Subject: Delivery robot for our rental fleet

Hello,

We rent vehicles to housing estates and campuses. We would like you to design an outdoor delivery robot that carries meals and small parcels along pavements to the door by itself. We expect to take 100 a year. Renters are not gentle: they drive into things, spill soup and leave units out in the rain.

It carries 15 kg. A carton of 230 x 320 x 240 mm must fit upright, and the hold must be easy to wash. The goods stay locked up until the right customer arrives, then the robot opens by itself.

It should do at least 4.5 km/h and run 8 hours on a charge, on 48 V like our other vehicles. It meets dropped kerbs up to 30 mm and ramps up to 8 degrees, and must also stand still on those. Some of our corridors are 1.1 m wide and it has to turn round in them. Please stay within 750 mm width, 900 mm length and 70 kg empty, so that two people can get it up a van ramp. Protection should be IP54.

If it touches a person or a parked car, it must stop by itself. Drivers must notice it behind a parked car, so something has to show at least 1.1 m above the ground. When a unit breaks down, our staff must be able to open it and wheel it away by hand.

Our navigation software needs the 16-channel puck lidar that we supply: 103 mm across, 72 mm high, held by a central 1/4-20 UNC screw and two 4 mm dowels 88.9 mm apart. Its window, 14 to 57 mm above its foot, needs a free view all round.

We can pay about 9,000 euros a unit without the lidar, and 40,000 euros once for tools.

Kind regards,
Fleet purchasing

## Design

I start with the loads. My mass estimate is 55 kg empty, and the heavy items could push it to 60, so I calculate with 60 + 15 = 75 kg, or 736 N on the ground. The worst case is half of that on one wheel, doubled for shock: 736 N on a single tyre.

**Six wheels and no steering**

The corridor decides the steering. With 480 mm between first and last axle, a front wheel steered to 45 degrees runs on a radius of 480 / sin 45° = 680 mm, a circle of 1.36 m. That fails in 1.1 m. If the two sides turn at different speeds, the robot spins on its own middle, and its tyre corners stay within 2 x √(319² + 340²) = 932 mm. It also saves a linkage that renters would bend.

The kerb decides the number of wheels. I want solid 200 mm tyres, because a rental unit should not get punctures. At a 30 mm edge the load's lever is √(100² - 70²) = 71 mm. With four wheels, each carries 184 N, which makes 13.1 N m. The wheel's own torque T and the push of the rear pair give 1.7 T, so T must be 7.7 N m. With six wheels it is 8.8 N m against 2.4 T, or 3.7 N m. A direct-drive hub motor with 7 N m rated and 15 peak climbs within its rating on six wheels, but would need its peak on four.

Spinning on the spot asks more. With friction of 0.8, the four end tyres resist with 4 x 98 N x 0.24 m = 94 N m. Six wheels at 0.292 m must each push 54 N, or 5.4 N m. That is still below 7. Chains from two motors in the chassis would have to follow the moving wheels and run in grit, so I stay with hub motors. Each hub also holds a spring-applied brake of 6.4 N m.

Solid tyres need springs. Each wheel has its own arm, 100 mm from pivot to axle, with a coil-over damper. The middle and rear arms move 26 mm up and down. The front arms, which meet the kerb first, have 32 mm up and 20 down. One milled 6061 arm serves all six places, because it has two holes for the lower damper eye. The axle is 42CrMo4, 15 mm outside with an 8.5 mm bore for the motor lead. At the arm's face it sees 736 N x 42 mm = 31 N m, or about 105 MPa. At full bump the damper's lever is 56 mm, so its studs take 736 x 100 / 56 = 1,310 N.

**A closed box as the chassis**

A tube frame with a separate electronics box would need both a frame and an enclosure. I fold one tub from 2.5 mm 5052 sheet, weld on end walls and a flat rim, and let it be both. Side rails of 10 mm plate spread the arms' loads over its walls. The battery, three dual motor drives, converter, contactor and power board lie in the tub. The computer, router and control board lie on the deck above it, inside a 64 mm high band that also holds four cameras, the ultrasonic sensors and the lamps. There is no fan; the units give their heat to the aluminium. How warm the closed box gets in summer has still to be worked out.

The cargo bay stands above the band. Its HDPE liner is 274 x 368 mm inside at the mouth, about 264 x 358 at the floor and 268 deep. It lifts out for washing. Rain and spills that get past it leave by notches in the bay floor's corners, outside the gasket that guards the electronics.

**The lidar sits where the lid must open**

The lidar needs the highest place. If it stayed fixed and only the dome behind it opened, about 135 mm of the bay's mouth would remain, and the carton needs 230 x 320. So the whole dome lifts about its nose by 85 degrees and takes the lidar along. Two folded ribs under the dome carry the lidar's seat and run from the hinge arms to the latch. The price is a loom that passes the hinge, and a lidar that cannot look ahead while the lid is up; the robot is parked then.

I estimate 7.5 N m to lift the lid, still to be measured; the geared servo gives 10 rated and 20 peak. A second servo turns a claw over a ramp and draws the lid onto two rubber buffers, so the lidar comes back to its height. The hollow seal pushes back with only 30 N/m x 1.42 m = 43 N. A key in the tail turns the claw back without power.

**What touches first**

A moulded foam cushion on a folded beam floats on four guided springs and has 16.5 mm of travel. After 2 mm it opens two switches, which drop the drives and close the brakes. Six brakes give 38.4 N m, or 384 N at the tyres, so 75 kg stops from 0.25 m/s in about 6 mm. That leaves some 8 mm, or 33 ms, for the contactor and brakes to act. The beam then lands on two ledges, which spares the switches. From full speed this stroke is far too short, so the lidar, cameras and ultrasonic sensors must slow the robot to a creep near anything.

**What 40,000 euros of tools allows**

Injection moulds for a body of this size would use up the tool budget, so the outer panels are vacuum formed from ASA, which stands the sun. This asks for draft, generous radii and trimmed openings. One forming gives both the white shell and its nose panel. The liner is rotomoulded and the cushion foamed in a two-part mould. The metal pieces are laser-cut, folded, sawn, turned or milled and the springs coiled, without dies of their own. Hub parts have their bearing and rotor seats turned in one chucking, so that the gap between magnets and stator stays even. Motors, brakes, drives, dampers, battery, servos and sensors are bought.

**Leads, assembly and service**

One 6 mm screened lead leaves each hollow axle, bows back toward the pivot and enters the tub through a gland. The lidar's loom has a loop in the nose that pays out as the lid opens.

The tub is welded first, then come rails, bumper, arms and wheels. The power tray goes in from above, then battery, deck, band, bay floor and posts. The top ring carries hinge and latch, so the formed shell plays no part in their fit. Shell, liner, lid and flag follow. In service, four screws open the battery hatch in the tail. With the liner out, four more uncover the electronics on the deck.

**Check against the email**

- Payload and carton: met; inside its edge radius, the liner's floor is still flat over about 250 x 344 mm.
- Washing: met; the liner lifts out.
- Locked, opens by itself: met by layout; lid torque to be tested. The model has no keypad or reader, so how the robot recognises the right customer must be settled with your software.
- Speed: met; 133 rpm gives 5.0 km/h.
- Eight hours: 1,080 Wh usable / 125 W = 8.6 h; to be tested, since the draw is an estimate.
- 48 V: met.
- Kerb of 30 mm: met at rated torque; standing still on it takes the same 3.7 N m a wheel, of each brake's 6.4; the bumper's underside is 56 mm up. It stands ahead of the tyres, so full kerbs must be driven round.
- Ramp of 8 degrees: met; holding needs 10.2 N m of the brakes' 38.4, and climbing under 3 N m a wheel.
- Turning in 1.1 m: met without the contact edges, 932 mm.
- Width and length: met without the contact edges, 658 and 758 mm.
- Mass of 70 kg: estimated at 55 to 60; to be weighed.
- IP54: to be tested; the bumper's four guide screws pass through the front wall without seals, but at 352 / 2 = 176 mm from the middle, outside the tub's walls at 160. The two loom grommets in the bay floor, however, are open at 21 mm round looms of about 9 and 6 mm; they must be sealed, or spills can reach the electronics.
- Stop on touch: missed in part. The cushion is 446 mm wide, but the tyres reach 638, and flanks and tail have no contact switch; there only the sensors can stop the robot. Behind the cushion, the stop is to be tested at creeping speed and missed at full speed. The nose has no switch above the cushion's top at 218 mm either, so a car's bumper that hangs higher meets the bare body. Contact edges in the stop loop must cover the tyres, flanks, tail and upper nose; how to carry them clear of the moving wheels, and what they cost in width and turning circle, has to be worked out. The tail's edge must stay live while the controller bridges the bumper switches to back away. The control board also slows the robot to 0.25 m/s by the ultrasonic sensors alone, without the navigation software; whether they see every leg in time has to be tested.
- Visible at 1.1 m: met; the pennant's top is at 1,244 mm.
- Opening after a breakdown: by key, then by hand; the effort against two unpowered servos is to be tested.
- Wheeling away: met only while the battery has charge, because it releases the brakes. The robot parks with a tenth left; a dead pack leaves it braked. I therefore supply your staff with a 48 V service battery, limited to the charging circuit's 4 A. It feeds the brake release through the charging socket in the left flank, beside the key switch, which must be at "push"; this is still to be tried on an empty pack.
- Lidar: the seat fits, and the dome ends at 703 mm, below the window at 714. The flagpole hides about 2 degrees, so the free view is narrowly missed. Question to the buyer: can the navigation software ignore these 2 degrees, since any pole up to 1.1 m crosses the window's view?
- Price and tools: not costed; both sums need suppliers' offers before you order. Forming, folding, the common arm and the shared shell tool serve them.

One more weak spot: the wheel leads bend on about 25 mm, where 45 or more is usual for a moving 6 mm lead. Before release they need a lead rated for that radius, or a gland placed for a wider bow, and then a flexing test.

**Bare flanks and locked wheels**

The contact edges and the service battery are not yet in the model that follows. The speed limit by ultrasonic sensors and the brake release through the charging socket are untried. All four hold up its release.

design.py (build123d, millimetres) builds the pieces and their assembly, and ends with product, the parts list, where each made piece names the folder of its shop programs. Its other words: bodies: what moves as one, the first standing still; joins: how the copies of a body hold; joints: a tree, each at 0 in the pose drawn; stops: copies that meet at the end of a range; loops: pins that close a linkage; followers: pushed along until they touch; rolls: how it runs on the floor; springs: their two ends; order: each copy with the way it comes from, and how far; show: about six seconds of the product at work; along: threaded on before the wire is fixed; carries: the load of its use; yearly: how many are made in a year; spec: the ratings, loads, sizes and flows of such a product; drives: what moves each axis; tools: tool points with their payload; harnesses: wires and cables with their ends, holds and runs, cut to length. Part 1 of 4:

FILE: design.py
"""Six-wheeled pavement delivery robot. The nose points to -y; the origin lies on the ground under the middle axle."""
import functools
import math

from build123d import *


# ---- Running gear
tyre_d, tyre_w, rim_d, bead_w = 200, 54, 140, 40
track, wheel_pitch, front_lift = 584, 240, 20
flange_d, hub_bore, hub_floor, hub_face, hub_nose = 148, 122, 19, 23, 34  # along the axle from the tyre's middle
cover_face, cover_floor, cover_lip, cover_nose = -25, -21, -15, -40
rim_pcd, cover_screws, cap_screws, cap_t, cap_h = 131, 6, 3, 2, 14
bearing_d, bearing_w, seal_d, seal_w = 35, 11, 26, 7  # 6202 bearing, DIN 3760 lip seal
axle_d, axle_bore, axle_flat, axle_collar, end_float = 15, 8.5, 6.5, 20, 0.2
axle_flange_d, axle_flange_w, carrier_pcd = 36, 8, 28
tyre_stretch, bead_squeeze = 3, 2
lead_window_z, lead_window_l, lead_window_w, motor_cable_d = -14.5, 11, 8, 6
stator_d, stator_bore, stack_w, web_w, web_out = 110, 78, 24, 4, -5
stator_slots, magnets, coil_w = 27, 30, 8.5
brake_d, brake_w, brake_pcd, peg_r, pole_ring_d = 71, 22, 56, 23, 62
encoder_angle, encoder_r, encoder_screw_gap, brake_lead_angle = 90, 27, 18, -75

# ---- Suspension
arm_l, arm_w, arm_web, arm_boss_d, arm_head_h, arm_head_l, arm_x = 100, 30, 14, 30, 42, 20, 250
arm_swing, pivot_d, bush_d, bush_l = 15, 16, 18, 12
clamp_w, clamp_t, clamp_gap, clamp_pitch = 25, 12, 0.3, (29, 12)
lower_eye, upper_eye, damper_x, eye_d, eye_w = (64, -11), (15, 76), 219, 8, 12  # from the pivot, along the arm and up
spring_seat_z, spring_seat_t, damper_tube_l, damper_guide = 15, 5, 64, 4
eye_boss_d, seat_recess = 11.5, 2
main_spring = dict(wire=3.5, outer=30, active_coils=6, free_length=84)  # middle and rear, 13.7 N/mm
front_spring = dict(wire=3.5, outer=30, active_coils=7, free_length=85)  # 11.7 N/mm
pin_af, stud_af, arm_stud_af, gland_offset = 25, 18, 14, 46
gland_thread_l, gland_mouth = 13, 14.5  # the gland lines the rail's hole, so the lead bears on its flared nylon mouth

# ---- Chassis
sheet, bend_r, gasket_t, gasket_fitted = 2.5, 3, 3, 2
edge_break = 0.3  # chamfer on the plates' cut edges that a hand meets
spacer_d = 9  # spacers in the gaskets take the screws' load
clearance, deck_z, deck_w = 56, 218, 380
tub_w, tub_front, tub_rear, cross_size = 320, -310, 340, 20
rail_t, rail_l, rail_low, rail_high = 10, 410, 72, 208
bumper_w, bumper_nose, bumper_corner = 446, -385, 32
flutes, flute_pitch, flute_r, flute_depth = 9, 41, 5, 2.5
guide_d, guide_l, guide_float, switch_d, switch_l, switch_stroke = 6, 50, 1, 16, 40, 20
ledge_l, ledge_depth, ledge_gap, beam_l = 400, 30, 118, 410
beam_nut_d, beam_nut_l = 7.1, 8  # M5 clinch standoff; its flush head seats the guide's shoulder
bumper_spring = dict(wire=1.2, outer=13, active_coils=10, free_length=55)  # 1.1 N/mm
tail_w, tail_h, tail_depth, tail_edge, hatch_w = 310, 150, 25, 10, 366
hatch_screw_gap, hatch_stiffener_l, tail_tape_t = (342, 116), 280, 1.1
battery_size, battery_lip, battery_pad_size, battery_pad_t = (270, 140, 116), 36, (160, 40), 6
tray_size, tray_y = (240, 466), -53
drive_size, drive_ys, drive_ears = (130, 80, 30), (-176, -84, 122), 144
converter_size, converter_at, converter_ears = (74, 60, 30), (0, -255), 88
contactor_at, contactor_ears, contactor_h = (82, 20), 54, 52
power_board_size, power_board_at, main_fuse_at = (150, 100), (-35, 19), (20, 33)
board_t, board_inset, standoff_h = 1.6, 5, 10

# ---- Body
wall, draft_angle, glue_line = 3, 3, 0.15
band_w, band_l, band_h, band_corner, band_opening = 380, 546, 66, 57, (300, 504, 50)
lamp_x, lamp_z, lens_l, lens_h, lamp_screw_gap = 88, 254, 50, 16, 64
sensor_z, barrel_d, barrel_l, barrel_seal_fitted, speaker_screw_gap = 245, 18, 26, 0.8, 46
lamp_size, lamp_depth, speaker_size, speaker_depth = (78, 24, 4), 12, (60, 36, 5), 16
shell_w, shell_l, shell_corner, shell_shoulder, shell_h = 389, 555, 62, 16, 294
shell_play = 0.1  # at its inner face
shell_draft = 1.1  # upright walls would not leave the tool
shell_seam_y = -205
seam_gap, strip_size, cleat_size, nose_drop = 2, (44, 220), (14, 24), 6  # the nose panel hooks on by dropping so far
tape_w, tape_t = 9, 0.4
stop_bezel_d, stop_cord, stop_squeeze = 32, 2.5, 0.5  # the O-ring between stop button and shell
lead_in_l, lead_in_angle, lead_in_r = 1.4, 20, 0.3  # its lead-in, ISO 3601-2
mouth_w, mouth_l, mouth_y, mouth_corner, gear_window = 284, 378, 3, 40, (132, 464, 4)
ring_z, ring_w, ring_l, ring_t, pillar_af = 558, 344, 510, 5, 16
liner_play, liner_draft, mat_t, floor_window = 2, 1, 5, (250, 374, 30)
drain_depth, drain_angle = 6, 30  # a notch in each corner of the bay floor
fuse_window, fuse_window_at, fuse_cover_lap = (128, 130, 12), (-32, -5), 12
computer_size, computer_at, computer_ears = (130, 100, 45), (0, 130), 144
router_size, router_at, router_ears = (70, 84, 26), (-62, -20), 98
control_board_size, control_board_at = (130, 90), (0, -135)

# ---- Dome, lid and turret
dome_z, dome_h, dome_half_w, dome_front, dome_rear, dome_corner = 578, 125, 155, -252, 250, 110
crown_half, crown_corner = 64, 60
dome_fullness = dict(side=1.15, front=0.7, rear=1.3)  # 1 is a quarter ellipse, less is fuller
lidar_y, lidar_z, lidar_d, lidar_h, lidar_window = -5, 700, 103, 72, (14, 57)
lidar_dowel_gap, lidar_lead_y = 88.9, -30  # puck seat: 1/4-20 UNC in the middle and two dowels
turret_d, turret_z, turret_screw_gap, turret_seat, turret_step = 125, 692, 44, 96, 4
hood_end = -86
frame_w, frame_t, lug_d, plate_t, turret_seal_t, lip_t, strip_w = 10, 5, 16, 1.5, 6, 1.2, 6
bulb_w, bulb_h, bulb_wall = 10, 14, 1.2
hinge_y, hinge_z, lid_swing, hinge_d, hinge_pin_l = -249, 540, 85, 8, 20  # the whole dome lifts about its nose
neck_in, neck_out, neck_h, neck_t, neck_hub_d, spoke_w, stop_y = 42, 56, 95, 10, 32, 16, -231
block_w, block_h, block_l, block_nose = 16, 30, 65, 12
stand_w, stand_foot, cheek_front, cheek_ends = 104, 22, -212, (58, 16)
lid_servo_size, lid_servo_nose, lid_horn_h, lid_horn_pcd, bracket_foot = (36, 84, 66), 16, 5, 22, 29
servo_size, servo_nose, horn_h, horn_pcd = (28.5, 46.5, 34), 11.25, 4, 16
latch_y, claw_l, claw_angle, claw_swing, claw_t, claw_w, striker_t = 212, 22, 35, 60, 3, 14, 3
spindle_d, spindle_flange, spindle_foot, latch_drop = 25, 30, 14, 16
striker_l, striker_w, ramp_h, ramp_angle, lid_slide = 90, 16, 1.8, 30, 15
lever_l, lever_w, lever_angle, lock_z, lock_cam_l, lock_rest = 46, 10, 112, 515, 37, 69
lock_af = 16  # the flats of an M18 cam lock
roof_camera_z, roof_camera_tilt, hood_sag = 604, 12.4, 0.7

# ---- Flag
pole_x, pole_y, pole_d, pole_top = -214, 62, 8, 1250
holder_z, holder_h, holder_l, holder_reach, ferrule_d, ferrule_h = 476, 40, 40, 16, 12, 52
ferrule_af = 14
pennant_h, pennant_l, pennant_droop, pennant_angle, cloth_t = 118, 128, 22, 135, 0.5

# ---- Sizes that follow
tub_top = deck_z - sheet - gasket_fitted
rim_z = tub_top - sheet
tub_h, tub_l, tub_y = rim_z - clearance, tub_rear - tub_front, (tub_front + tub_rear) / 2
tub_in, floor_z, deck_l = tub_w / 2 - sheet, clearance + sheet, tub_l + 2 * sheet
tray_z, rail_x = floor_z + sheet, tub_w / 2 + rail_t
end_z, bumper_z, bumper_h = clearance + tub_h / 2, (clearance + deck_z) / 2, deck_z - clearance
bumper_spring_l = guide_l - 1 - sheet
bumper_travel, beam_h = bumper_spring_l - ledge_depth, ledge_gap + cross_size + guide_float + 2 * sheet
bumper_depth = tub_front - sheet - bumper_travel - bumper_nose
guide_bore = guide_d + guide_float
lamp_seat = -wall - gasket_fitted
bearing_seat = bearing_d - 0.02  # N7
hatch_y = tub_rear + sheet + gasket_fitted
battery_y = hatch_y - 2 * battery_pad_t / 3 - battery_size[1] / 2
axle_end = arm_x - arm_w - track / 2
arm_tip = arm_l + axle_flat - clamp_gap
web_in = web_out - web_w
waist_h = band_h + gasket_fitted
bay_z = deck_z + waist_h + sheet
shell_top = ring_z + ring_t + shell_play + wall
post_l, pillar_l, shell_low = ring_z - bay_z, band_h - wall, shell_top - shell_h
liner_z, liner_h = bay_z + mat_t, post_l + ring_t + 2 - mat_t
lid_z, striker_y = dome_z + plate_t, latch_y + claw_w / 2
claw_z = lid_z + sheet + striker_t + 0.3
spindle_z = ring_z - latch_drop + horn_h + claw_t
spindle_l = claw_z - spindle_z
neck_x = stand_w / 2 + neck_t
block_x, bracket_x = neck_x + 1.2, lid_horn_h + lid_servo_size[2] - stand_w / 2
pole_foot = holder_z + holder_h + 12


def tan(angle):
    return math.tan(math.radians(angle))


def turned(point, angle):
    c, s = math.cos(math.radians(angle)), math.sin(math.radians(angle))
    return (point[0] * c - point[1] * s, point[0] * s + point[1] * c)


def bolt_circle(d, count, start=0):
    return [turned((d / 2, 0), start + 360 * k / count) for k in range(count)]


def grid(dx, dy, at=(0, 0)):
    """The corners of a rectangle, or the ends of a line if one size is 0."""
    return [(at[0] + x, at[1] + y) for x in sorted({-dx / 2, dx / 2}) for y in sorted({-dy / 2, dy / 2})]


def both_sides(spots):
    return [(side * x, y) for side in (-1, 1) for x, y in spots]


def damper_length(swing):
    return math.dist(turned(lower_eye, swing), upper_eye)


class Corner:
    """One wheel with its arm and damper. Fully laden on the flat all six tyres bear and the arms lie level."""

    def __init__(self, axle, side, y, way, droop, lift):
        self.name = f"{axle} {'left' if side > 0 else 'right'}"
        self.side, self.way, self.lift, self.pivot = side, way, lift, (y - way * arm_l, tyre_d / 2)
        self.swing = droop + lift - arm_swing  # from mid-travel
        self.top, self.gland = turned(upper_eye, -self.swing), turned((gland_offset, 0), -self.swing)
        self.along = self.point(0, (1, 0)) - self.point(0)
        self.hub = self.frame(track / 2, (arm_l, 0))

    def spot(self, offset=(0, 0)):
        reach, rise = turned(offset, self.lift)
        return (self.pivot[0] + self.way * reach, self.pivot[1] + rise)

    def point(self, x, offset=(0, 0)):
        return Vector(self.side * x, *self.spot(offset))

    def frame(self, x, offset=(0, 0), out=1):
        return Plane(self.point(x, offset), self.along, (out * self.side, 0, 0)).location

    def strut(self, from_top):
        a, b = (self.point(damper_x, eye) for eye in ((self.top, lower_eye) if from_top else (lower_eye, self.top)))
        return Plane(a, (self.side, 0, 0), b - a).location


front_angle = math.degrees(math.asin(front_lift / arm_l))
axles = [("front", -wheel_pitch, -1, front_angle, front_angle), ("middle", 0, 1, arm_swing, 0), ("rear", wheel_pitch, 1, arm_swing, 0)]
corners = [Corner(name, side, *rest) for side in (-1, 1) for name, *rest in axles]

# ---- Hole patterns
pivot_spots = [c.spot() for c in corners[:3]]
stud_spots = [c.spot(c.top) for c in corners[:3]]
gland_spots = [c.spot(c.gland) for c in corners[:3]]
rail_spots = [(-185, 140), (-20, 195), (85, 195), (185, 140)]
deck_spots = both_sides([(178, y) for y in (-290, -165, -45, 80, 205, 322)])
hatch_spots = grid(*hatch_screw_gap)
bumper_spots, bumper_switch_spots = grid(352, 72), grid(276, 0)
tray_spots = grid(tray_size[0] - 30, tray_size[1] - 30, (0, tray_y))
unit_spots = [*(s for y in drive_ys for s in grid(drive_ears, 0, (0, y))), *grid(converter_ears, 0, converter_at), *grid(0, contactor_ears, contactor_at)]
fuse_cover_spots, router_spots = grid(fuse_window[0] + fuse_cover_lap, fuse_window[1] + fuse_cover_lap, fuse_window_at), grid(0, router_ears, router_at)
deck_stud_spots = grid(computer_ears, 0, computer_at) + fuse_cover_spots
grommet_spots, grommet_hole = [(-92, -130), (96, 130)], 26
band_spots = both_sides([(166, y) for y in (-190, 0, 190)])
post_spots = both_sides([(92, -226), (90, 232)])
body_spots = band_spots + [(x, y - math.copysign(23, y)) for x, y in post_spots]
floor_cover_spots = both_sides([(116, -118), (112, 150)])  # with the liner lifted out, these four screws uncover the electronics
pillar_spots = body_spots + floor_cover_spots
riser_spots, riser_hole = [(46, -220), (116, 222)], 26
shell_spots, roof_spots = both_sides([(112, -195), (100, 210)]), both_sides([(164, pole_y), (150, -232)])
hood_spots, hood_hook_spots = both_sides([(108, -210.5)]), both_sides([(138, -102)])
dome_spots = both_sides([(138, -62), (138, 70), (111, 205.5)])
stand_spots, striker_spots = both_sides([(stand_w / 2 - 15, y) for y in (-175, -70, 80)]), grid(stand_w - 30, 0, (0, striker_y + 9.5))
lid_stud_spots, turret_spots = stand_spots + striker_spots + hood_hook_spots, grid(turret_screw_gap, turret_screw_gap, (0, lidar_y))
neck_spots = grid(0, 30, ((neck_in + neck_out) / 2, neck_h - 23))  # from the hinge axis
block_ys = (-232, -206)
block_spots, bracket_spots = both_sides([(block_x + block_w / 2, y) for y in block_ys]), grid(0, 32, (bracket_x + 19, -229))
loom_at, loom_d, loom_hole = (-16, hinge_y + (neck_in + neck_out) / 2), 9, 22
stop_at, stop_hole, reed_at, buffer_spots = (147, 230), stop_bezel_d + 2 * (stop_cord - stop_squeeze), (50, 222), both_sides([(46, 203)])
servo_spots, lid_servo_spots = grid(22, 40, (0, -12)), grid(26, 56, (0, -32))
latch_spots = [(-y, latch_y + x) for x, y in servo_spots if y < 0]
encoder_spots = [turned(s, encoder_angle) for s in grid(0, encoder_screw_gap, (encoder_r, 0))]
brake_spots, brake_lead = bolt_circle(brake_pcd, 3, 15), turned((brake_pcd / 2, 0), brake_lead_angle)
carrier_spots = bolt_circle(carrier_pcd, 4, 45)
holder_spots = grid(24, 0)


def board_spots(size, at=(0, 0)):
    dx, dy = (s - 2 * board_inset for s in size)
    return grid(dx, dy, at) + grid(0, dy, at)


def on_band(face, along, z=sensor_z):
    """A place on the waist band's outside, z pointing out. face: the way that wall looks; along: x or y."""
    out, run = Vector(*face, 0), Vector(abs(face[1]), abs(face[0]), 0)
    reach = (band_w if face[0] else band_l) / 2 - (z - deck_z) * tan(draft_angle)
    return Plane(out * reach + run * along + Vector(0, 0, z), run, out + Vector(0, 0, tan(draft_angle))).location


NOSE, TAIL, RIGHT, LEFT = (0, -1), (0, 1), (-1, 0), (1, 0)
head_lamps, tail_lamps = ([on_band(face, side * lamp_x, lamp_z) for side in (-1, 1)] for face in (NOSE, TAIL))
sonars = [on_band(*spot) for side in (-1, 1) for spot in ((NOSE, side * 32), ((side, 0), -140), ((side, 0), 150), (TAIL, side * 32))]
band_cameras = [on_band(NOSE, 0), on_band(RIGHT, 36), on_band(LEFT, -36), on_band(TAIL, 0)]
key_switch, charge_socket, speaker = on_band(LEFT, 45), on_band(LEFT, 85), on_band(RIGHT, 92)
barrels = [*sonars, *band_cameras, key_switch, charge_socket]
speaker_vents = [(0, 0), *bolt_circle(16, 6)]
holder_seat = Plane((-shell_w / 2 + (holder_z + holder_h / 2 - shell_low) * tan(shell_draft), pole_y, holder_z + holder_h / 2), (0, 1, 0), (-1, 0, tan(shell_draft))).location
lock_seat = Plane((0, shell_l / 2 - (lock_z - shell_low) * tan(shell_draft), lock_z), (-1, 0, 0), (0, 1, tan(shell_draft))).location

# ---- Features
ON = (Align.CENTER, Align.CENTER, Align.MIN)
UNDER = (Align.CENTER, Align.CENTER, Align.MAX)
PITCH = {2: 0.4, 2.5: 0.45, 3: 0.5, 4: 0.7, 5: 0.8, 6: 1, 8: 1.25, 12: 1.75}
TAP_DRILL = {2.5: 2.05, 3: 2.5, 4: 3.3, 5: 4.2, 6: 5, 8: 6.8}


def spin(profile, mode=Mode.ADD):
    """Revolves a profile of (diameter, z) about Z."""
    with BuildSketch(Plane.XZ) as section:
        Polygon(*[(d / 2, z) for d, z in profile], align=None)
    revolve(section.sketch, Axis.Z, mode=mode)


def rod(d, z0, z1, at=(0, 0), mode=Mode.ADD):
    with Locations((*at, min(z0, z1))):
        Cylinder(d / 2, abs(z1 - z0), align=ON, mode=mode)


def pad(w, l, r, z0, z1, at=(0, 0), mode=Mode.ADD):
    with BuildSketch(Plane.XY.offset(z0)) as outline:
        with Locations(at):
            RectangleRounded(w, l, r)
    extrude(outline.sketch, z1 - z0, mode=mode)


def hexagon(af, z0, z1, mode=Mode.ADD):
    with BuildSketch(Plane.XY.offset(z0)) as outline:
        RegularPolygon(af / 2, 6, major_radius=False)
    extrude(outline.sketch, z1 - z0, mode=mode)


def on(plane, spots):
    """Places on a plane, or on the level z = plane."""
    base = Pos(0, 0, plane) if isinstance(plane, (int, float)) else plane.location if isinstance(plane, Plane) else plane
    return [base * Pos(*spot) for spot in spots]


def holes(places, d, depth, above=0):
    with Locations(*[place * Pos(0, 0, above) for place in places]):
        Cylinder(d / 2, depth + above, align=UNDER, mode=Mode.SUBTRACT)


def drilled_depth(d, thread_l):
    return thread_l + math.ceil(3 * PITCH[d])


def blind_holes(places, d, depth):
    holes(places, d, depth)
    with Locations(*[place * Pos(0, 0, -depth) for place in places]):
        Cone(0, d / 2, d / 2 * tan(20), align=UNDER, mode=Mode.SUBTRACT)


def blind_threads(places, d, thread_l):
    holes(places, d, thread_l)
    blind_holes(places, TAP_DRILL[d], drilled_depth(d, thread_l))


def bent_section(plane, points):
    """A strip of sheet along its middle line, with the brake's radius at each corner."""
    with BuildSketch(plane) as section:
        with BuildLine():
            FilletPolyline(*points, radius=bend_r + sheet / 2)
        trace(line_width=sheet)
    return section.sketch


def tub_form(w, l, corner, h, edge, lean, inset=0):
    """A drafted, round-cornered form standing on z = 0; inset gives the room inside a wall."""
    with BuildPart() as form:
        for z in (0, h - inset):
            shrink = inset + z * tan(lean)
            with BuildSketch(Plane.XY.offset(z)):
                RectangleRounded(w - 2 * shrink, l - 2 * shrink, corner - shrink)
        loft(ruled=True)
        fillet(form.edges().group_by(Axis.Z)[-1], edge - inset)
    return form.part


def cushion_form(w, h, depth, corner, edge, inset=0):
    """An end cover lying on its rim, with round ends."""
    with BuildPart() as form:
        with BuildSketch():
            Rectangle(w - 2 * inset, h - 2 * inset)
        extrude(amount=depth - inset, taper=draft_angle)
        fillet(form.edges().group_by(Axis.Z)[-1].filter_by(Axis.Y), corner - inset)
        fillet([e for e in form.edges() if abs(e.center().Y) > h / 4 and e.center().Z > 1], edge - inset)
    return form.part


def ring(bore, d, h):
    with BuildPart() as part:
        rod(d, 0, h)
        rod(bore, 0, h, mode=Mode.SUBTRACT)
    return part.part


# ---- Motor wheel; z runs outward along the axle from the tyre's middle
def make_tyre():
    crown, seat, half, bead = tyre_d / 2, (rim_d - tyre_stretch) / 2, tyre_w / 2, (bead_w + bead_squeeze) / 2
    with BuildPart() as tyre:
        with BuildSketch(Plane.XZ):
            with BuildLine():
                Polyline((seat, 0), (seat, bead), (flange_d / 2 + 0.5, bead))
                Spline((flange_d / 2 + 0.5, bead), (83, half), (95, 19), (crown, 0), tangents=((0.1, 1), (0, -1)))
                mirror(about=Plane.XZ)
            make_face()
            with Locations((crown, 5), (crown, -5), (crown - 2, 14), (crown - 2, -14)):  # tread grooves
                Rectangle(5, 2, mode=Mode.SUBTRACT)
        revolve(axis=Axis.Z)
    return tyre.part


hub_outside = [(44, hub_nose), (56, hub_nose - 3), (62, hub_face), (flange_d - 1, hub_face), (flange_d, hub_face - 0.5), (flange_d, bead_w / 2)]
hub_rim = [(rim_d - 2, -bead_w / 2), (rim_d, 1 - bead_w / 2), (rim_d, bead_w / 2)]
hub_inside = [(hub_bore + 1, -bead_w / 2), (hub_bore, 1 - bead_w / 2), (hub_bore, stack_w / 2), (hub_bore - 4, stack_w / 2), (hub_bore - 4, hub_floor), (bearing_d + 1, hub_floor),
              (bearing_seat, hub_floor + 0.5), (bearing_seat, hub_floor + bearing_w), (30, hub_floor + bearing_w), (30, hub_floor + bearing_w + 1.5)]


def make_hub_shell():
    with BuildPart() as shell:
        spin([(0, hub_nose), *hub_outside, *hub_rim[::-1], *hub_inside, (0, hub_inside[-1][1])])
        blind_threads(on(Pos(0, 0, -bead_w / 2) * Rot(180, 0, 0), bolt_circle(rim_pcd, cover_screws)), 4, 10)
        blind_threads(on(hub_face, bolt_circle(rim_pcd, cap_screws, 90)), 3, 8)
        blind_holes(on(Pos(0, 0, hub_floor) * Rot(180, 0, 0), grid(2 * peg_r, 0)), 4.1, 6)  # for the brake's drive pegs
    return shell.part


cover_outside = [(36, cover_nose), (46, cover_nose + 5), (50, cover_face), (flange_d - 1, cover_face), (flange_d, cover_face + 0.5), (flange_d, -bead_w / 2)]
cover_spigot = [(hub_bore - 1, cover_lip), (hub_bore - 0.05, cover_lip - 0.5), (hub_bore - 0.05, -bead_w / 2)]
cover_inside = [(114, cover_lip), (114, cover_floor + 1), (pole_ring_d + 0.1, cover_floor + 1), (pole_ring_d + 0.1, cover_floor), (bearing_d + 1, cover_floor), (bearing_seat, cover_floor - 0.5),
                (bearing_seat, cover_floor - bearing_w), (seal_d, cover_floor - bearing_w), (seal_d, cover_nose + 0.8)]
cover_mouth = [(seal_d + 0.8, cover_nose), cover_inside[-1]]
o_groove_d, o_groove_z, o_groove_w = 119.6, -18.6, 2


def make_hub_cover():
    with BuildPart() as cover:
        spin([*cover_outside, *cover_spigot[::-1], *cover_inside, cover_mouth[0]])
        spin([(o_groove_d, o_groove_z), (hub_bore, o_groove_z), (hub_bore, o_groove_z + o_groove_w), (o_groove_d, o_groove_z + o_groove_w)], Mode.SUBTRACT)
        holes(on(-bead_w / 2, bolt_circle(rim_pcd, cover_screws)), 4.5, 6)
    return cover.part


journal_d = axle_d - 0.012  # g6: the standing inner rings slide on, only the turning outer rings are pressed
axle_outer = [(axle_d - 1, hub_floor + bearing_w), (journal_d, hub_floor + bearing_w - 0.5), (journal_d, hub_floor - end_float), (axle_collar, hub_floor - end_float),
              (axle_collar, web_out + axle_flange_w), (axle_flange_d, web_out + axle_flange_w), (axle_flange_d, web_out)]
axle_inner = [(axle_d - 1, axle_end), (axle_d - 0.02, axle_end + 1), (axle_d - 0.02, cover_nose - 1.5), (journal_d, cover_nose - 1), (journal_d, cover_floor), (axle_collar - 0.65, cover_floor),
              (axle_collar - 0.05, cover_floor + 0.5), (axle_collar - 0.05, web_out)]
axle_bore_l = lead_window_z + 4 - axle_end


def make_axle():
    with BuildPart() as axle:
        spin([(0, axle_outer[0][1]), *axle_outer, *axle_inner[::-1], (0, axle_end)])
        blind_holes([Pos(0, 0, axle_end) * Rot(180, 0, 0)], axle_bore, axle_bore_l)
        with Locations((axle_flat, 0, axle_end + arm_w / 2)):  # the cap lies in this flat and takes torque and thrust
            Box(2, axle_d, clamp_w + 0.2, align=(Align.MIN, Align.CENTER, Align.CENTER), mode=Mode.SUBTRACT)
        with BuildSketch(Plane.YZ):
            with Locations((0, lead_window_z)):
                SlotOverall(lead_window_l, lead_window_w, rotation=90)
        extrude(amount=axle_collar, mode=Mode.SUBTRACT)
        holes(on(web_out + axle_flange_w, carrier_spots), 4, axle_flange_w)
    return axle.part


carrier_outside = [(stator_bore - 1, stack_w / 2), (stator_bore - 0.05, stack_w / 2 - 0.5), (stator_bore - 0.05, -stack_w / 2), (stator_bore + 1.6, -stack_w / 2), (stator_bore + 1.6, -stack_w / 2 - 1.5)]
carrier_recess = [(71, -stack_w / 2 - 1.5), (70, -stack_w / 2 - 1), (70, web_in), (axle_collar, web_in)]
carrier_cup = [(brake_d + 2, stack_w / 2), (brake_d + 1, stack_w / 2 - 0.5), (brake_d + 1, web_out), (axle_collar + 1, web_out), (axle_collar, web_out - 0.5)]


def make_stator_carrier():
    with BuildPart() as carrier:
        spin([*carrier_outside, *carrier_recess, *carrier_cup[::-1]])
        for spots, d in ((carrier_spots, 4.3), (brake_spots, 3.4), (encoder_spots, 2.5), ([brake_lead], 8)):
            holes(on(web_out, spots), d, web_w)
    return carrier.part


def cap_form(inset=0):
    with BuildPart() as form:
        with BuildSketch(Plane.XZ) as section:
            shift = inset * tan(14)
            Polygon((0, -5), (rim_d, -5), (rim_d, cap_t - inset), (59 - shift, cap_t - inset), (36 - shift, cap_h - inset), (0, cap_h - inset), align=None)
            fillet([v for v in section.vertices() if 30 < v.X < 40], 30 - inset)
            fillet([v for v in section.vertices() if 55 < v.X < 60], 4 + inset)
        revolve(axis=Axis.Z)
    return form.part


def make_wheel_cap():
    with BuildPart() as cap:
        add(cap_form())
        add(cap_form(cap_t), mode=Mode.SUBTRACT)
        rod(rim_d + 2, 0, 2 * cap_h, mode=Mode.INTERSECT)
        holes(on(cap_t, bolt_circle(rim_pcd, cap_screws, 90)), 3.4, cap_t)
    return cap.part


stator_lead = (stator_bore / 2 + 1.5, 0, -16)


def make_stator():
    with BuildPart() as stator:
        rod(stator_d, -stack_w / 2, stack_w / 2)
        rod(stator_bore, -stack_w / 2, stack_w / 2, mode=Mode.SUBTRACT)
        with PolarLocations(stator_d / 2, stator_slots):
            Box(5, 2.5, stack_w, mode=Mode.SUBTRACT)
        with BuildSketch(Plane.YZ.offset(42), mode=Mode.PRIVATE) as winding:
            RectangleRounded(coil_w, stack_w + 10, 4)
        coil = extrude(winding.sketch, 9, mode=Mode.PRIVATE)
        with PolarLocations(0, stator_slots, 180 / stator_slots):
            add(coil)
        with Locations(stator_lead):  # potted lead-out
            Box(8, 10, 4, align=(Align.MIN, Align.CENTER, Align.CENTER))
    return stator.part


def make_magnet_ring():
    with BuildPart() as rotor:
        with BuildSketch():
            Circle(hub_bore / 2 - 0.03)
            Circle(stator_d / 2 + 0.6, mode=Mode.SUBTRACT)
            with PolarLocations(stator_d / 2, magnets):
                Rectangle(6, 2, mode=Mode.SUBTRACT)
        extrude(amount=stack_w / 2, both=True)
        chamfer(rotor.edges().sort_by(SortBy.LENGTH)[-2:], 0.5)
    return rotor.part


def make_brake_body():
    with BuildPart() as body:
        spin([(38, web_out), (brake_d, web_out), (brake_d, web_out + brake_w), (38, web_out + brake_w)])
        holes(on(web_out + 7, brake_spots), 3, 7)
    return body.part


def make_brake_disc():
    with BuildPart() as disc:
        spin([(38, web_out + brake_w + 0.4), (62, web_out + brake_w + 0.4), (62, hub_floor), (38, hub_floor)])
        for spot in grid(2 * peg_r, 0):
            rod(4, hub_floor, hub_floor + 5, spot)
    return disc.part


def make_encoder_head():
    with BuildPart() as head:
        pad(9, encoder_screw_gap + 6, 2, web_in - 2, web_in, (encoder_r, 0))
        pad(9, 11, 1, cover_floor + 3.2, web_in - 2, (encoder_r, 0))
        holes(on(web_in, grid(0, encoder_screw_gap, (encoder_r, 0))), 2.9, 2)
    return head.part


def chamfered_ring(bore, d, h, edge=0.4):
    with BuildPart() as part:
        add(ring(bore, d, h))
        chamfer(part.edges().filter_by(GeomType.CIRCLE), edge)
    return part.part


def make_axle_bung():
    with BuildPart() as bung:
        spin([(motor_cable_d, -1.5), (11, -1.5), (11, 0), (axle_bore + 0.6, 0), (axle_bore + 0.6, 9), (axle_bore - 1.5, 10), (motor_cable_d, 10)])
    return bung.part


def o_ring(middle_d, cord_d):
    with BuildPart() as cord:
        Torus(middle_d / 2, cord_d / 2)
    return cord.part


# ---- Suspension
def arm_outline():
    with BuildSketch() as outline:
        neck = turned((0, arm_boss_d / 2), 4.3)
        with BuildLine():
            Polyline(neck, (arm_l - arm_head_l, arm_head_h / 2), (arm_tip, arm_head_h / 2), (arm_tip, -arm_head_h / 2), (arm_l - arm_head_l, -arm_head_h / 2), (neck[0], -neck[1]))
            ThreePointArc(neck, (-arm_boss_d / 2, 0), (neck[0], -neck[1]))
        make_face()
        with Locations((arm_l + 10, 0)):
            SlotCenterToCenter(20, axle_d, mode=Mode.SUBTRACT)
    return outline.sketch


clamp_holes = on(Plane((arm_tip, 0, arm_w / 2), (0, 1, 0), (1, 0, 0)), grid(*clamp_pitch))
eye_spots = grid(0, 2 * abs(lower_eye[1]), (lower_eye[0], 0))  # two, so that one arm serves every corner


def make_swing_arm():
    with BuildPart() as arm:
        extrude(arm_outline(), arm_w, dir=(0, 0, 1))
        with Locations((arm_boss_d / 2, 0, arm_web)):  # room for the spring
            Box(arm_l - arm_head_l - arm_boss_d / 2, 2 * arm_head_h, arm_w, align=(Align.MIN, Align.CENTER, Align.MIN), mode=Mode.SUBTRACT)
        spin([(0, 0), (bush_d + 1, 0), (bush_d, 0.5), (bush_d, arm_w - 0.5), (bush_d + 1, arm_w), (0, arm_w)], Mode.SUBTRACT)
        holes(on(arm_web, eye_spots), 8.1, arm_web)
        blind_threads(clamp_holes, 5, 15)
    return arm.part


def make_axle_cap():
    with BuildPart() as cap:
        Box(arm_head_h, clamp_w, clamp_t, align=ON)
        holes(on(clamp_t, grid(*clamp_pitch)), 5.5, clamp_t)
    return cap.part


pin_collar_l = arm_x - arm_w - 1 - rail_x
pin_end = pin_collar_l + arm_w + 2.2
pin_journal = [(pivot_d - 1, pin_end), (pivot_d - 0.04, pin_end - 0.8), (pivot_d - 0.04, pin_collar_l + 0.7), (pivot_d + 1, pin_collar_l), (pin_af - 1, pin_collar_l), (pin_af + 5, pin_collar_l - 2)]
pin_shank = [(9.5, -32), (12, -30.7), (12, 0), (pin_af - 1, 0), (pin_af + 5, 2)]


def make_pivot_pin():
    with BuildPart() as pin:
        spin([(0, pin_end), *pin_journal, *pin_shank[::-1], (0, pin_shank[0][1])])
        hexagon(pin_af, -40, pin_end + 1, Mode.INTERSECT)
        blind_threads(on(pin_end, [(0, 0)]), 8, 16)
    return pin.part


clip_groove_d, clip_t = 6, 0.7  # DIN 6799


def eye_journal(af, collar_l):
    end = collar_l + eye_w + 4
    return [(eye_d - 1, end), (eye_d - 0.06, end - 0.5), (eye_d - 0.06, collar_l), (af - 1, collar_l), (af + 4, collar_l - 1.5)]


def eye_stud(af, collar_l, shank):
    with BuildPart() as stud:
        journal = eye_journal(af, collar_l)
        spin([(0, journal[0][1]), *journal, *shank[::-1], (0, shank[0][1])])
        hexagon(af, -30, journal[0][1] + 1, Mode.INTERSECT)
        groove = collar_l + eye_w + 0.4
        spin([(clip_groove_d, groove), (10, groove), (10, groove + clip_t + 0.05), (clip_groove_d, groove + clip_t + 0.05)], Mode.SUBTRACT)
    return stud.part


stud_collar_l, arm_stud_collar_l = damper_x - eye_w / 2 - 0.2 - rail_x, arm_x - arm_web - damper_x - eye_w / 2 - 0.2
stud_pilot = [(11, -8), (11.95, -7.5), (11.95, 0), (stud_af - 1, 0), (stud_af + 4, 1.5)]
arm_stud_shank = [(6.2, -25.5), (8, -24.6), (8, 0), (arm_stud_af - 1, 0), (arm_stud_af + 4, 1.5)]
relief_d, relief_w = 6.4, 2  # M8 thread relief


def make_damper_stud():
    with BuildPart() as stud:
        add(eye_stud(stud_af, stud_collar_l, stud_pilot))
        blind_threads([Pos(0, 0, stud_pilot[0][1]) * Rot(180, 0, 0)], 8, 23)
    return stud.part


def make_arm_stud():
    return eye_stud(arm_stud_af, arm_stud_collar_l, arm_stud_shank)


def flanged_bush(bore, d, flange, length, mouth=0.4):
    with BuildPart() as bush:
        spin([(bore, 1), (flange, 1), (flange, 0), (d, 0), (d, 1.5 - length), (d - 0.6, 1 - length), (bore, 1 - length)])
        chamfer(bush.edges().group_by(Axis.Z)[-1].sort_by(SortBy.LENGTH)[0], mouth)
    return bush.part


def damper_eye():
    Cylinder(8, eye_w, rotation=(0, 90, 0))
    rod(eye_boss_d, 5, spring_seat_z - spring_seat_t + seat_recess)
    Cylinder(eye_d / 2, eye_w, rotation=(0, 90, 0), mode=Mode.SUBTRACT)


def make_damper_body():
    with BuildPart() as body:
        damper_eye()
        spin([(0, 9), (11, 9), (11, 11.5), (34, 12), (34, spring_seat_z), (22, spring_seat_z), (20, spring_seat_z + 5), (20, damper_tube_l), (8.1, damper_tube_l),
              (8.1, damper_tube_l - damper_guide), (16, damper_tube_l - damper_guide), (16, 18), (0, 18)])
    return body.part


def make_damper_rod():
    piston = damper_length(-arm_swing) - damper_tube_l + damper_guide  # it tops out at full rebound
    with BuildPart() as stem:
        damper_eye()
        rod(8, 6, piston)
        rod(15.9, piston, piston + 5)
    return stem.part


def make_bump_rubber():
    return chamfered_ring(8, 20, damper_length(arm_swing) - damper_tube_l - spring_seat_z, 1)


def make_spring_seat():
    """Its recess sits over the boss of the rod's eye, so it cannot slide off when the spring goes slack."""
    with BuildPart() as seat:
        with BuildSketch():
            Circle(15.5)
            with Locations((0, 10)):
                SlotCenterToCenter(20, 8.2, rotation=90, mode=Mode.SUBTRACT)
        extrude(amount=spring_seat_t)
        rod(eye_boss_d + 0.2, 0, seat_recess, mode=Mode.SUBTRACT)
    return seat.part


front_spring_l, main_spring_l = (damper_length(c.swing) - 2 * spring_seat_z for c in corners[:2])


def coil_spring(sizes, length):
    return ring(sizes["outer"] - 2 * sizes["wire"], sizes["outer"], length)


def make_main_spring():
    return coil_spring(main_spring, main_spring_l)


def make_front_spring():
    return coil_spring(front_spring, front_spring_l)


# ---- Chassis
def make_tub():
    x = tub_w / 2 - sheet / 2
    side = Plane((tub_w / 2, 0, -clearance), (0, 1, 0), (1, 0, 0))
    with BuildPart() as tub:
        extrude(bent_section(Plane.XZ.offset(-tub_rear), [(-x, tub_h), (-x, sheet / 2), (x, sheet / 2), (x, tub_h)]), tub_l, dir=(0, -1, 0))
        for spots, d in ((pivot_spots, 13), (stud_spots, 9), (gland_spots, 16.5), (rail_spots, 6.6)):
            holes(on(side, spots), d, tub_w)
        holes(on(sheet, tray_spots), 4, sheet)
    return tub.part


def deck_frame(opening_w, thickness, hole_d):
    with BuildPart() as frame:
        pad(deck_w, deck_l, 4, 0, thickness, (0, tub_y))
        pad(opening_w, tub_l - 2 * cross_size, 4, 0, thickness, (0, tub_y), Mode.SUBTRACT)
        holes(on(thickness, deck_spots), hole_d, thickness)
    return frame.part


def make_tub_rim():
    """Seal-welded all round onto the tub and its end walls: one flat, unbroken seat for the deck's gasket."""
    return deck_frame(2 * tub_in - 4, sheet, 6)


def make_front_wall():
    with BuildPart() as plate:
        pad(bumper_w, tub_h, 10, 0, sheet, (0, end_z - bumper_z))
        holes(on(sheet, bumper_spots), guide_bore + 2, sheet)
        holes(on(sheet, bumper_switch_spots), switch_d + 0.4, sheet)
    return plate.part


battery_door = (battery_size[0] + 6, battery_size[2] + 5, 3)
battery_door_at = (0, tray_z + 4.5 + battery_door[1] / 2 - end_z)


def make_rear_wall():
    with BuildPart() as plate:
        pad(hatch_w, tub_h, 10, 0, sheet)
        pad(*battery_door, 0, sheet, battery_door_at, Mode.SUBTRACT)
        holes(on(sheet, hatch_spots), 6.4, sheet)
    return plate.part


def make_hatch_gasket():
    with BuildPart() as gasket:
        pad(hatch_w, tub_h, 10, 0, gasket_t)
        pad(*battery_door, 0, gasket_t, battery_door_at, Mode.SUBTRACT)
        holes(on(gasket_t, hatch_spots), spacer_d + 0.4, gasket_t)
    return gasket.part


def make_battery_hatch():
    with BuildPart() as hatch:
        pad(hatch_w, tub_h, 10, 0, sheet)
        holes(on(sheet, hatch_spots), 5.5, sheet)
    return hatch.part


def make_battery_pad():
    with BuildPart() as cushion:
        pad(*battery_pad_size, 8, 0, battery_pad_t)
    return cushion.part


def make_battery_slide():
    with BuildPart() as strip:
        pad(24, battery_size[1] - 8, 3, 0, 5)
    return strip.part


def box_tube(length, depth=cross_size):
    with BuildPart() as tube:
        with BuildSketch(Plane.YZ):
            RectangleRounded(depth, cross_size, 3)
            RectangleRounded(depth - 4, cross_size - 4, 1, mode=Mode.SUBTRACT)
        extrude(amount=length / 2, both=True)
    return tube.part


def make_cross_member():
    with BuildPart() as tube:
        add(box_tube(2 * tub_in))
        holes(on(0, [(0, 0)]), 4, cross_size)  # vent for welding
    return tube.part


def make_bumper_ledge():
    """The beam slides on these and lands on them, so a foot or a blow loads neither the guides nor the switches."""
    return box_tube(ledge_l, ledge_depth)


stiffener_l = tub_w - 20


def make_deck_stiffener():
    return box_tube(stiffener_l)


def make_hatch_stiffener():
    """From screw to screw under the tail cover; it keeps the hatch's long edges down on the gasket."""
    return box_tube(hatch_stiffener_l)


def make_battery_keeper():
    with BuildPart() as strip:
        pad(24, battery_size[1] - 8, 3, 0, 8)
    return strip.part


def make_battery_tray():
    x, y = battery_size[0] / 2 + 0.5 + sheet / 2, battery_size[1] / 2
    with BuildPart() as tray:
        extrude(bent_section(Plane.XZ.offset(2 - y), [(-x, battery_lip), (-x, sheet / 2), (x, sheet / 2), (x, battery_lip)]), 2 * y - 12, dir=(0, -1, 0))
        extrude(bent_section(Plane.YZ, [(0, sheet / 2), (-y - sheet / 2, sheet / 2), (-y - sheet / 2, battery_lip)]), 100, both=True)
    return tray.part


def make_side_rail():
    end = rail_l / 2
    with BuildPart() as rail:
        with BuildSketch() as outline:
            Polygon((-end, rail_low), (end, rail_low), (end, rail_high - 50), (end - 50, rail_high), (50 - end, rail_high), (-end, rail_high - 50), align=None)
            fillet(outline.vertices(), 10)
            with Locations((35, 136)):
                RectangleRounded(150, 92, 15, mode=Mode.SUBTRACT)
        extrude(amount=rail_t)
        for spots, d in ((pivot_spots + stud_spots, 12.02), (gland_spots, 16), (rail_spots, 6)):
            holes(on(rail_t, spots), d, rail_t)
        chamfer([e for e in rail.edges().filter_by(GeomType.CIRCLE) if abs(e.radius - 6.01) < 0.01], 0.6)
    return rail.part


def make_deck():
    with BuildPart() as deck:
        pad(deck_w, deck_l, 4, 0, sheet, (0, tub_y))
        pad(*fuse_window, 0, sheet, fuse_window_at, Mode.SUBTRACT)
        for spots, d in ((deck_spots, 6.4), (pillar_spots, 5), (deck_stud_spots, 4), (board_spots(control_board_size, control_board_at), 4.2), (grommet_spots, grommet_hole)):
            holes(on(sheet, spots), d, sheet)
    return deck.part


def make_fuse_cover():
    """Over the power board's fuses and the wheel plugs; it carries the router."""
    with BuildPart() as cover:
        pad(fuse_window[0] + 2 * fuse_cover_lap, fuse_window[1] + 2 * fuse_cover_lap, 6, 0, sheet, fuse_window_at)
        holes(on(sheet, fuse_cover_spots), 4.5, sheet)
        holes(on(sheet, router_spots), 4, sheet)
    return cover.part


def make_deck_gasket():
    return deck_frame(tub_w + 6, gasket_t, spacer_d + 0.4)


def make_electronics_tray():
    with BuildPart() as tray:
        pad(*tray_size, 8, 0, sheet, (0, tray_y))
        for spots, d in ((tray_spots, 4.5), (unit_spots, 4), (board_spots(power_board_size, power_board_at), 4.2)):
            holes(on(sheet, spots), d, sheet)
    return tray.part


def tail_form(inset=0):
    return cushion_form(tail_w, tail_h, tail_depth, 20, tail_edge, inset)


def skin(form, thickness=wall):
    add(form())
    add(form(thickness), mode=Mode.SUBTRACT)


def bumper_form():
    with BuildPart() as form:
        add(cushion_form(bumper_w, bumper_h, bumper_depth, bumper_corner, 10))
        with Locations((0, 0, bumper_depth + flute_r - flute_depth)), GridLocations(flute_pitch, 0, flutes, 1):
            Cylinder(flute_r, bumper_h, rotation=(90, 0, 0), mode=Mode.SUBTRACT)
    return form.part


def make_bumper():
    """A self-skinning polyurethane cushion, bonded over the beam."""
    seat = ledge_depth + sheet + glue_line
    with BuildPart() as bumper:
        add(bumper_form())
        add(tub_form(beam_l + 8, beam_h + 1.5, 4, seat, 3, 1), mode=Mode.SUBTRACT)
        with Locations(*on(seat, bumper_spots)):  # room for the nuts
            Cone(6, 5, 8, align=ON, mode=Mode.SUBTRACT)
    return bumper.part


def make_bumper_beam():
    y, leg = beam_h / 2 - sheet / 2, ledge_depth + sheet - 1
    with BuildPart() as beam:
        extrude(bent_section(Plane.YZ, [(-y, leg), (-y, sheet / 2), (y, sheet / 2), (y, leg)]), beam_l / 2, both=True)
        holes(on(sheet, bumper_spots), beam_nut_d, sheet)
    return beam.part


def make_tail_cover():
    with BuildPart() as cover:
        skin(tail_form)
    return cover.part


def make_tail_tape():
    """Its foam core lets the cover grow more than the hatch in the sun."""
    return foam_frame(tail_w, tail_h, tail_edge, 0, wall, tail_tape_t)


def make_bumper_spring():
    return coil_spring(bumper_spring, bumper_spring_l)


def circuit_board(size):
    with BuildPart() as board:
        pad(*size, 3, 0, board_t)
        holes(on(board_t, board_spots(size)), 3.2, board_t)
    return board.part


def make_power_board():
    with BuildPart() as board:
        add(circuit_board(power_board_size))
        holes(on(board_t, [main_fuse_at]), 2.4, board_t)
    return board.part


def make_control_board():
    return circuit_board(control_board_size)


# ---- Body
def band_form(inset=0):
    return tub_form(band_w, band_l, band_corner, band_h, 8, draft_angle, inset)


def in_band(places):
    return [Pos(0, 0, -deck_z) * place for place in places]


lamp_screws = [place for lamp in head_lamps + tail_lamps for place in on(lamp, grid(lamp_screw_gap, 0))]
speaker_screws = on(speaker, grid(speaker_screw_gap, 0))
band_holes = [(in_band(barrels), barrel_d + 0.5), (in_band(lamp_screws + speaker_screws), 3.4), (in_band(on(speaker, speaker_vents)), 4), (on(band_h, band_spots), 10.5)]


def make_waist_band():
    with BuildPart() as band:
        skin(band_form)
        split(bisect_by=Plane.XY.offset(gasket_fitted))
        pad(*band_opening, band_h - 5, band_h + 1, mode=Mode.SUBTRACT)
        for lamp in in_band(head_lamps + tail_lamps):
            with BuildSketch(Plane(lamp)):
                SlotOverall(lens_l + 1, lens_h + 1)
            extrude(amount=2 * wall, both=True, mode=Mode.SUBTRACT)
        for places, d in band_holes:
            holes(places, d, wall + 1, above=1)
    return band.part


def foam_frame(w, l, corner, inset, width, thickness=gasket_t):
    with BuildPart() as frame:
        for off, mode in ((inset, Mode.ADD), (inset + width, Mode.SUBTRACT)):
            pad(w - 2 * off, l - 2 * off, corner - off, 0, thickness, mode=mode)
    return frame.part


def make_band_gasket():
    return foam_frame(band_w, band_l, band_corner, 0, strip_w)


def make_body_gasket():
    return foam_frame(band_w, band_l, band_corner, 12, strip_w)


pillar_top = [(9, waist_h), (10, waist_h - 0.5), (10, pillar_l), (pillar_af + 4, pillar_l)]  # the spigot locates the band and carries the bay floor


def make_pillar():
    with BuildPart() as pillar:
        spin([(0, waist_h), *pillar_top, (pillar_af + 4, 0), (0, 0)])
        hexagon(pillar_af, 0, waist_h, Mode.INTERSECT)
        blind_threads([Pos(0, 0, waist_h), Rot(180, 0, 0)], 5, 12)
    return pillar.part


floor_inset = wall + (bay_z - shell_low) * tan(shell_draft) + 4.5


def make_bay_floor():
    """Rain and spills that pass the liner leave by its corners, outside the body gasket, and run down the band."""
    corner = shell_corner - floor_inset
    with BuildLine() as drain:
        CenterArc((shell_w / 2 - shell_corner, shell_l / 2 - shell_corner), corner, 45 - drain_angle / 2, drain_angle)
    with BuildPart() as floor:
        pad(shell_w - 2 * floor_inset, shell_l - 2 * floor_inset, corner, 0, sheet)
        pad(*floor_window, 0, sheet, (0, mouth_y), Mode.SUBTRACT)
        with BuildSketch() as drains:
            SlotArc(drain.wire(), 2 * drain_depth)
            mirror(about=Plane.XZ)
            mirror(about=Plane.YZ)
        extrude(drains.sketch, sheet, both=True, mode=Mode.SUBTRACT)
        for spots, d in ((body_spots + post_spots, 5.5), (riser_spots, riser_hole)):
            holes(on(sheet, spots), d, sheet)
    return floor.part


def window_panel(lap, thickness, hole_d):
    w, l, corner = floor_window
    with BuildPart() as panel:
        pad(w + 2 * lap, l + 2 * lap, corner + lap, 0, thickness, (0, mouth_y))
        holes(on(thickness, floor_cover_spots), hole_d, thickness)
    return panel.part


def make_floor_cover():
    return window_panel(-1, sheet, 5.5)


def make_liner_mat():
    """The liner stands on it and presses it over the joint round the floor cover."""
    return window_panel(10, mat_t, 12)


def make_skirt_seal():
    """Round the bay floor's edge; it closes the gap to the shell and steadies the shell's foot."""
    return foam_frame(shell_w, shell_l, shell_corner, floor_inset - strip_w, strip_w, 8)


post_slot = [(10, -3), (8, -3), (8, -5.5), (7, -5.5), (4, -2.5), (4, 2.5), (7, 5.5), (8, 5.5), (8, 3), (10, 3), (10, 10)]
post_outline = [turned(point, angle) for angle in (0, 90, 180, 270) for point in post_slot]  # 20 x 20 profile, slot 6


def make_post():
    with BuildPart() as post:
        with BuildSketch():
            Polygon(*post_outline, align=None)
            Circle(TAP_DRILL[5] / 2, mode=Mode.SUBTRACT)
        extrude(amount=post_l)
        holes([Pos(0, 0, post_l), Rot(180, 0, 0)], 5, 14)
    return post.part


def liner_form(inset=0):
    return tub_form(mouth_w - 2 * liner_play, mouth_l - 2 * liner_play, mouth_corner - liner_play, liner_h, 10, liner_draft, inset)


finger_d, finger_z = 24, 36
finger_holes = [Plane((side * (mouth_w / 2 - liner_play - finger_z * tan(liner_draft)), y, finger_z), z_dir=(side, 0, tan(liner_draft))).location for side in (-1, 1) for y in (-16, 16)]


def make_liner():
    """A watertight bin that lifts straight out by its finger holes, to be washed."""
    with BuildPart() as liner:
        skin(liner_form)
        holes(finger_holes, finger_d, wall + 1, above=1)
    return liner.part


def mouth_outline(z):
    """The shell's opening: the bay's mouth, and room for the hinge and the latch."""
    with BuildSketch(Plane.XY.offset(z)) as outline:
        with Locations((0, mouth_y)):
            RectangleRounded(mouth_w, mouth_l, mouth_corner)
        Rectangle(*gear_window[:2])
        fillet([v for v in outline.vertices() if abs(v.X) < gear_window[0] / 2 + 1], gear_window[2])
    return outline.sketch


ring_threads = [(shell_spots + roof_spots + bracket_spots, 5), (buffer_spots, 4), ([reed_at], 8)]


def make_top_ring():
    """It carries hinge, latch and buffers, so the shell's thickness plays no part in their fit."""
    slot_end = hinge_y + neck_out + 1
    with BuildPart() as plate:
        pad(ring_w, ring_l, 40, 0, ring_t)
        pad(mouth_w, mouth_l, mouth_corner, 0, ring_t, (0, mouth_y), Mode.SUBTRACT)
        for x, w, r in ((neck_t / 2 - neck_x, neck_t + 2, 0.8), (neck_x - neck_t / 2, neck_t + 2, 0.8), (loom_at[0], 2 * loom_d, 8)):
            pad(w, slot_end - stop_y, r, 0, ring_t, (x, (slot_end + stop_y) / 2), Mode.SUBTRACT)
        for spots, d in (*ring_threads, (hood_spots, 10), (latch_spots, 2.9), ([(0, latch_y)], spindle_d + 3.1), ([stop_at], 22.3)):
            holes(on(ring_t, spots), d, ring_t)
        with Locations(*on(ring_t, post_spots + block_spots)):
            CounterSinkHole(2.75, 5.6, counter_sink_angle=90)
    return plate.part


def shell_form(inset=0):
    return tub_form(shell_w, shell_l, shell_corner, shell_h, shell_shoulder, shell_draft, inset)


ledge_holes = [(shell_spots + roof_spots, 6), ([stop_at], stop_hole)]
flank_holes = [(on(Pos(0, 0, -shell_low) * holder_seat, holder_spots), 5.5)]

lock_in_shell = Pos(0, 0, -shell_low) * lock_seat


def lock_outline():
    """A double-D hole: its flats keep the lock's barrel from turning."""
    with BuildSketch(Plane(lock_in_shell)) as outline:
        Circle((barrel_d + 0.5) / 2)
        Rectangle(lock_af + 0.4, 2 * barrel_d, mode=Mode.INTERSECT)
        fillet([v for v in outline.vertices() if abs(v.Y) > 1], 2.5)
    return outline.sketch


@functools.cache
def shell_skin():
    with BuildPart() as shell:
        skin(shell_form)
        extrude(mouth_outline(shell_h - 5), 6, mode=Mode.SUBTRACT)
        for spots, d in ledge_holes:
            holes(on(shell_h, spots), d, wall + 1)
        for places, d in flank_holes:
            holes(places, d, wall + 1, above=1)
        extrude(lock_outline(), wall + 1, both=True, mode=Mode.SUBTRACT)
    return shell.part


def across(y):
    return Plane((0, y, 0), z_dir=(0, 1, 0))


def lead_in_section():
    """The mouth of the stop button's hole, from the shell's top at z = 0. It is wider than the O-ring, which seals on the plain bore below."""
    bore = stop_hole / 2
    mouth = bore + lead_in_l * tan(lead_in_angle)
    with BuildSketch(Plane.XZ) as section:
        Polygon((0, -wall), (bore, -wall), (bore, -lead_in_l), (mouth, 0), (mouth + 1, 0), (mouth + 1, 1), (0, 1), align=None)
        fillet([v for v in section.vertices() if -wall < v.Y < 0.5 and v.X < mouth + 0.5], lead_in_r)
    return section.sketch


def make_shell():
    lead_in = revolve(lead_in_section(), Axis.Z)
    with BuildPart() as shell:
        add(shell_skin())
        with Locations((*stop_at, shell_h)):
            add(lead_in, mode=Mode.SUBTRACT)
        split(bisect_by=across(shell_seam_y + seam_gap / 2))
    return shell.part


def make_nose_panel():
    """The service cover over the lid's hinge, servo and loom: two screws on top, and a hook at each side."""
    with BuildPart() as panel:
        add(shell_skin())
        split(bisect_by=across(shell_seam_y - seam_gap / 2), keep=Keep.BOTTOM)
    return panel.part


def make_nose_gasket():
    with BuildPart() as gasket:
        add(shell_skin())
        with Locations((120, shell_seam_y, 0)):
            Box(shell_w, gasket_t, shell_h, align=(Align.MIN, Align.CENTER, Align.MIN), mode=Mode.INTERSECT)
    return gasket.part


def make_seam_strip():
    """Bonded inside the nose panel; it backs the seam, and its notch drops over the shell's cleat."""
    with BuildPart() as strip:
        pad(*strip_size, 2, 0, wall)
        pad(cleat_size[0] + 0.6, 2 * nose_drop, 1, 0, wall, (0, -strip_size[1] / 2), Mode.SUBTRACT)
    return strip.part


def make_seam_tape():
    """Its foam core takes up the uneven inside of the formed wall."""
    with BuildPart() as tape:
        Box(tape_w, strip_size[1] - 4, tape_t, align=ON)
    return tape.part


def make_seam_cleat():
    with BuildPart() as cleat:
        pad(*cleat_size, 2, 0, wall)
    return cleat.part


# ---- Dome
def dome_row(rise, inset=0):
    """Half width, front, rear and corner radius at a share of the dome's height."""
    out = math.sqrt(1 - rise ** 2)
    blend = lambda crown, foot, fullness=1: crown + (foot - crown) * out ** fullness
    return (blend(crown_half, dome_half_w - inset, dome_fullness["side"]), blend(lidar_y - crown_half, dome_front + inset, dome_fullness["front"]),
            blend(lidar_y + crown_half, dome_rear - inset, dome_fullness["rear"]), blend(crown_corner, dome_corner - inset, dome_fullness["side"]))


def dome_section(z, rise, inset):
    half, front, rear, corner = dome_row(rise, inset)
    with BuildSketch(Plane.XY.offset(z)) as section:
        with Locations((0, (front + rear) / 2)):
            RectangleRounded(2 * half, rear - front, corner)
    return section.sketch


@functools.cache
def dome_form(inset=0):
    rises = [math.sin(math.radians(angle)) for angle in (0, 12, 24, 36, 48, 59, 69, 78, 85, 90)]
    with BuildPart() as form:
        loft([dome_section(rise * (dome_h - inset), rise, inset) for rise in rises])
    return form.part


roof_camera = Plane((0, dome_row((roof_camera_z - dome_z) / dome_h)[1], roof_camera_z), (1, 0, 0), (0, -1, tan(roof_camera_tilt))).location


def make_hood():
    with BuildPart() as hood:
        skin(dome_form)
        split(bisect_by=across(hood_end), keep=Keep.BOTTOM)
        holes([Pos(0, 0, -dome_z) * roof_camera], barrel_d + 0.5, 2 * wall, above=2)
    return hood.part


def make_lid():
    with BuildPart() as lid:
        skin(dome_form)
        split(bisect_by=across(hood_end + seam_gap))
        holes(on(dome_h, [(0, lidar_y)]), lidar_d + 2, 2 * wall, above=1)
    return lid.part
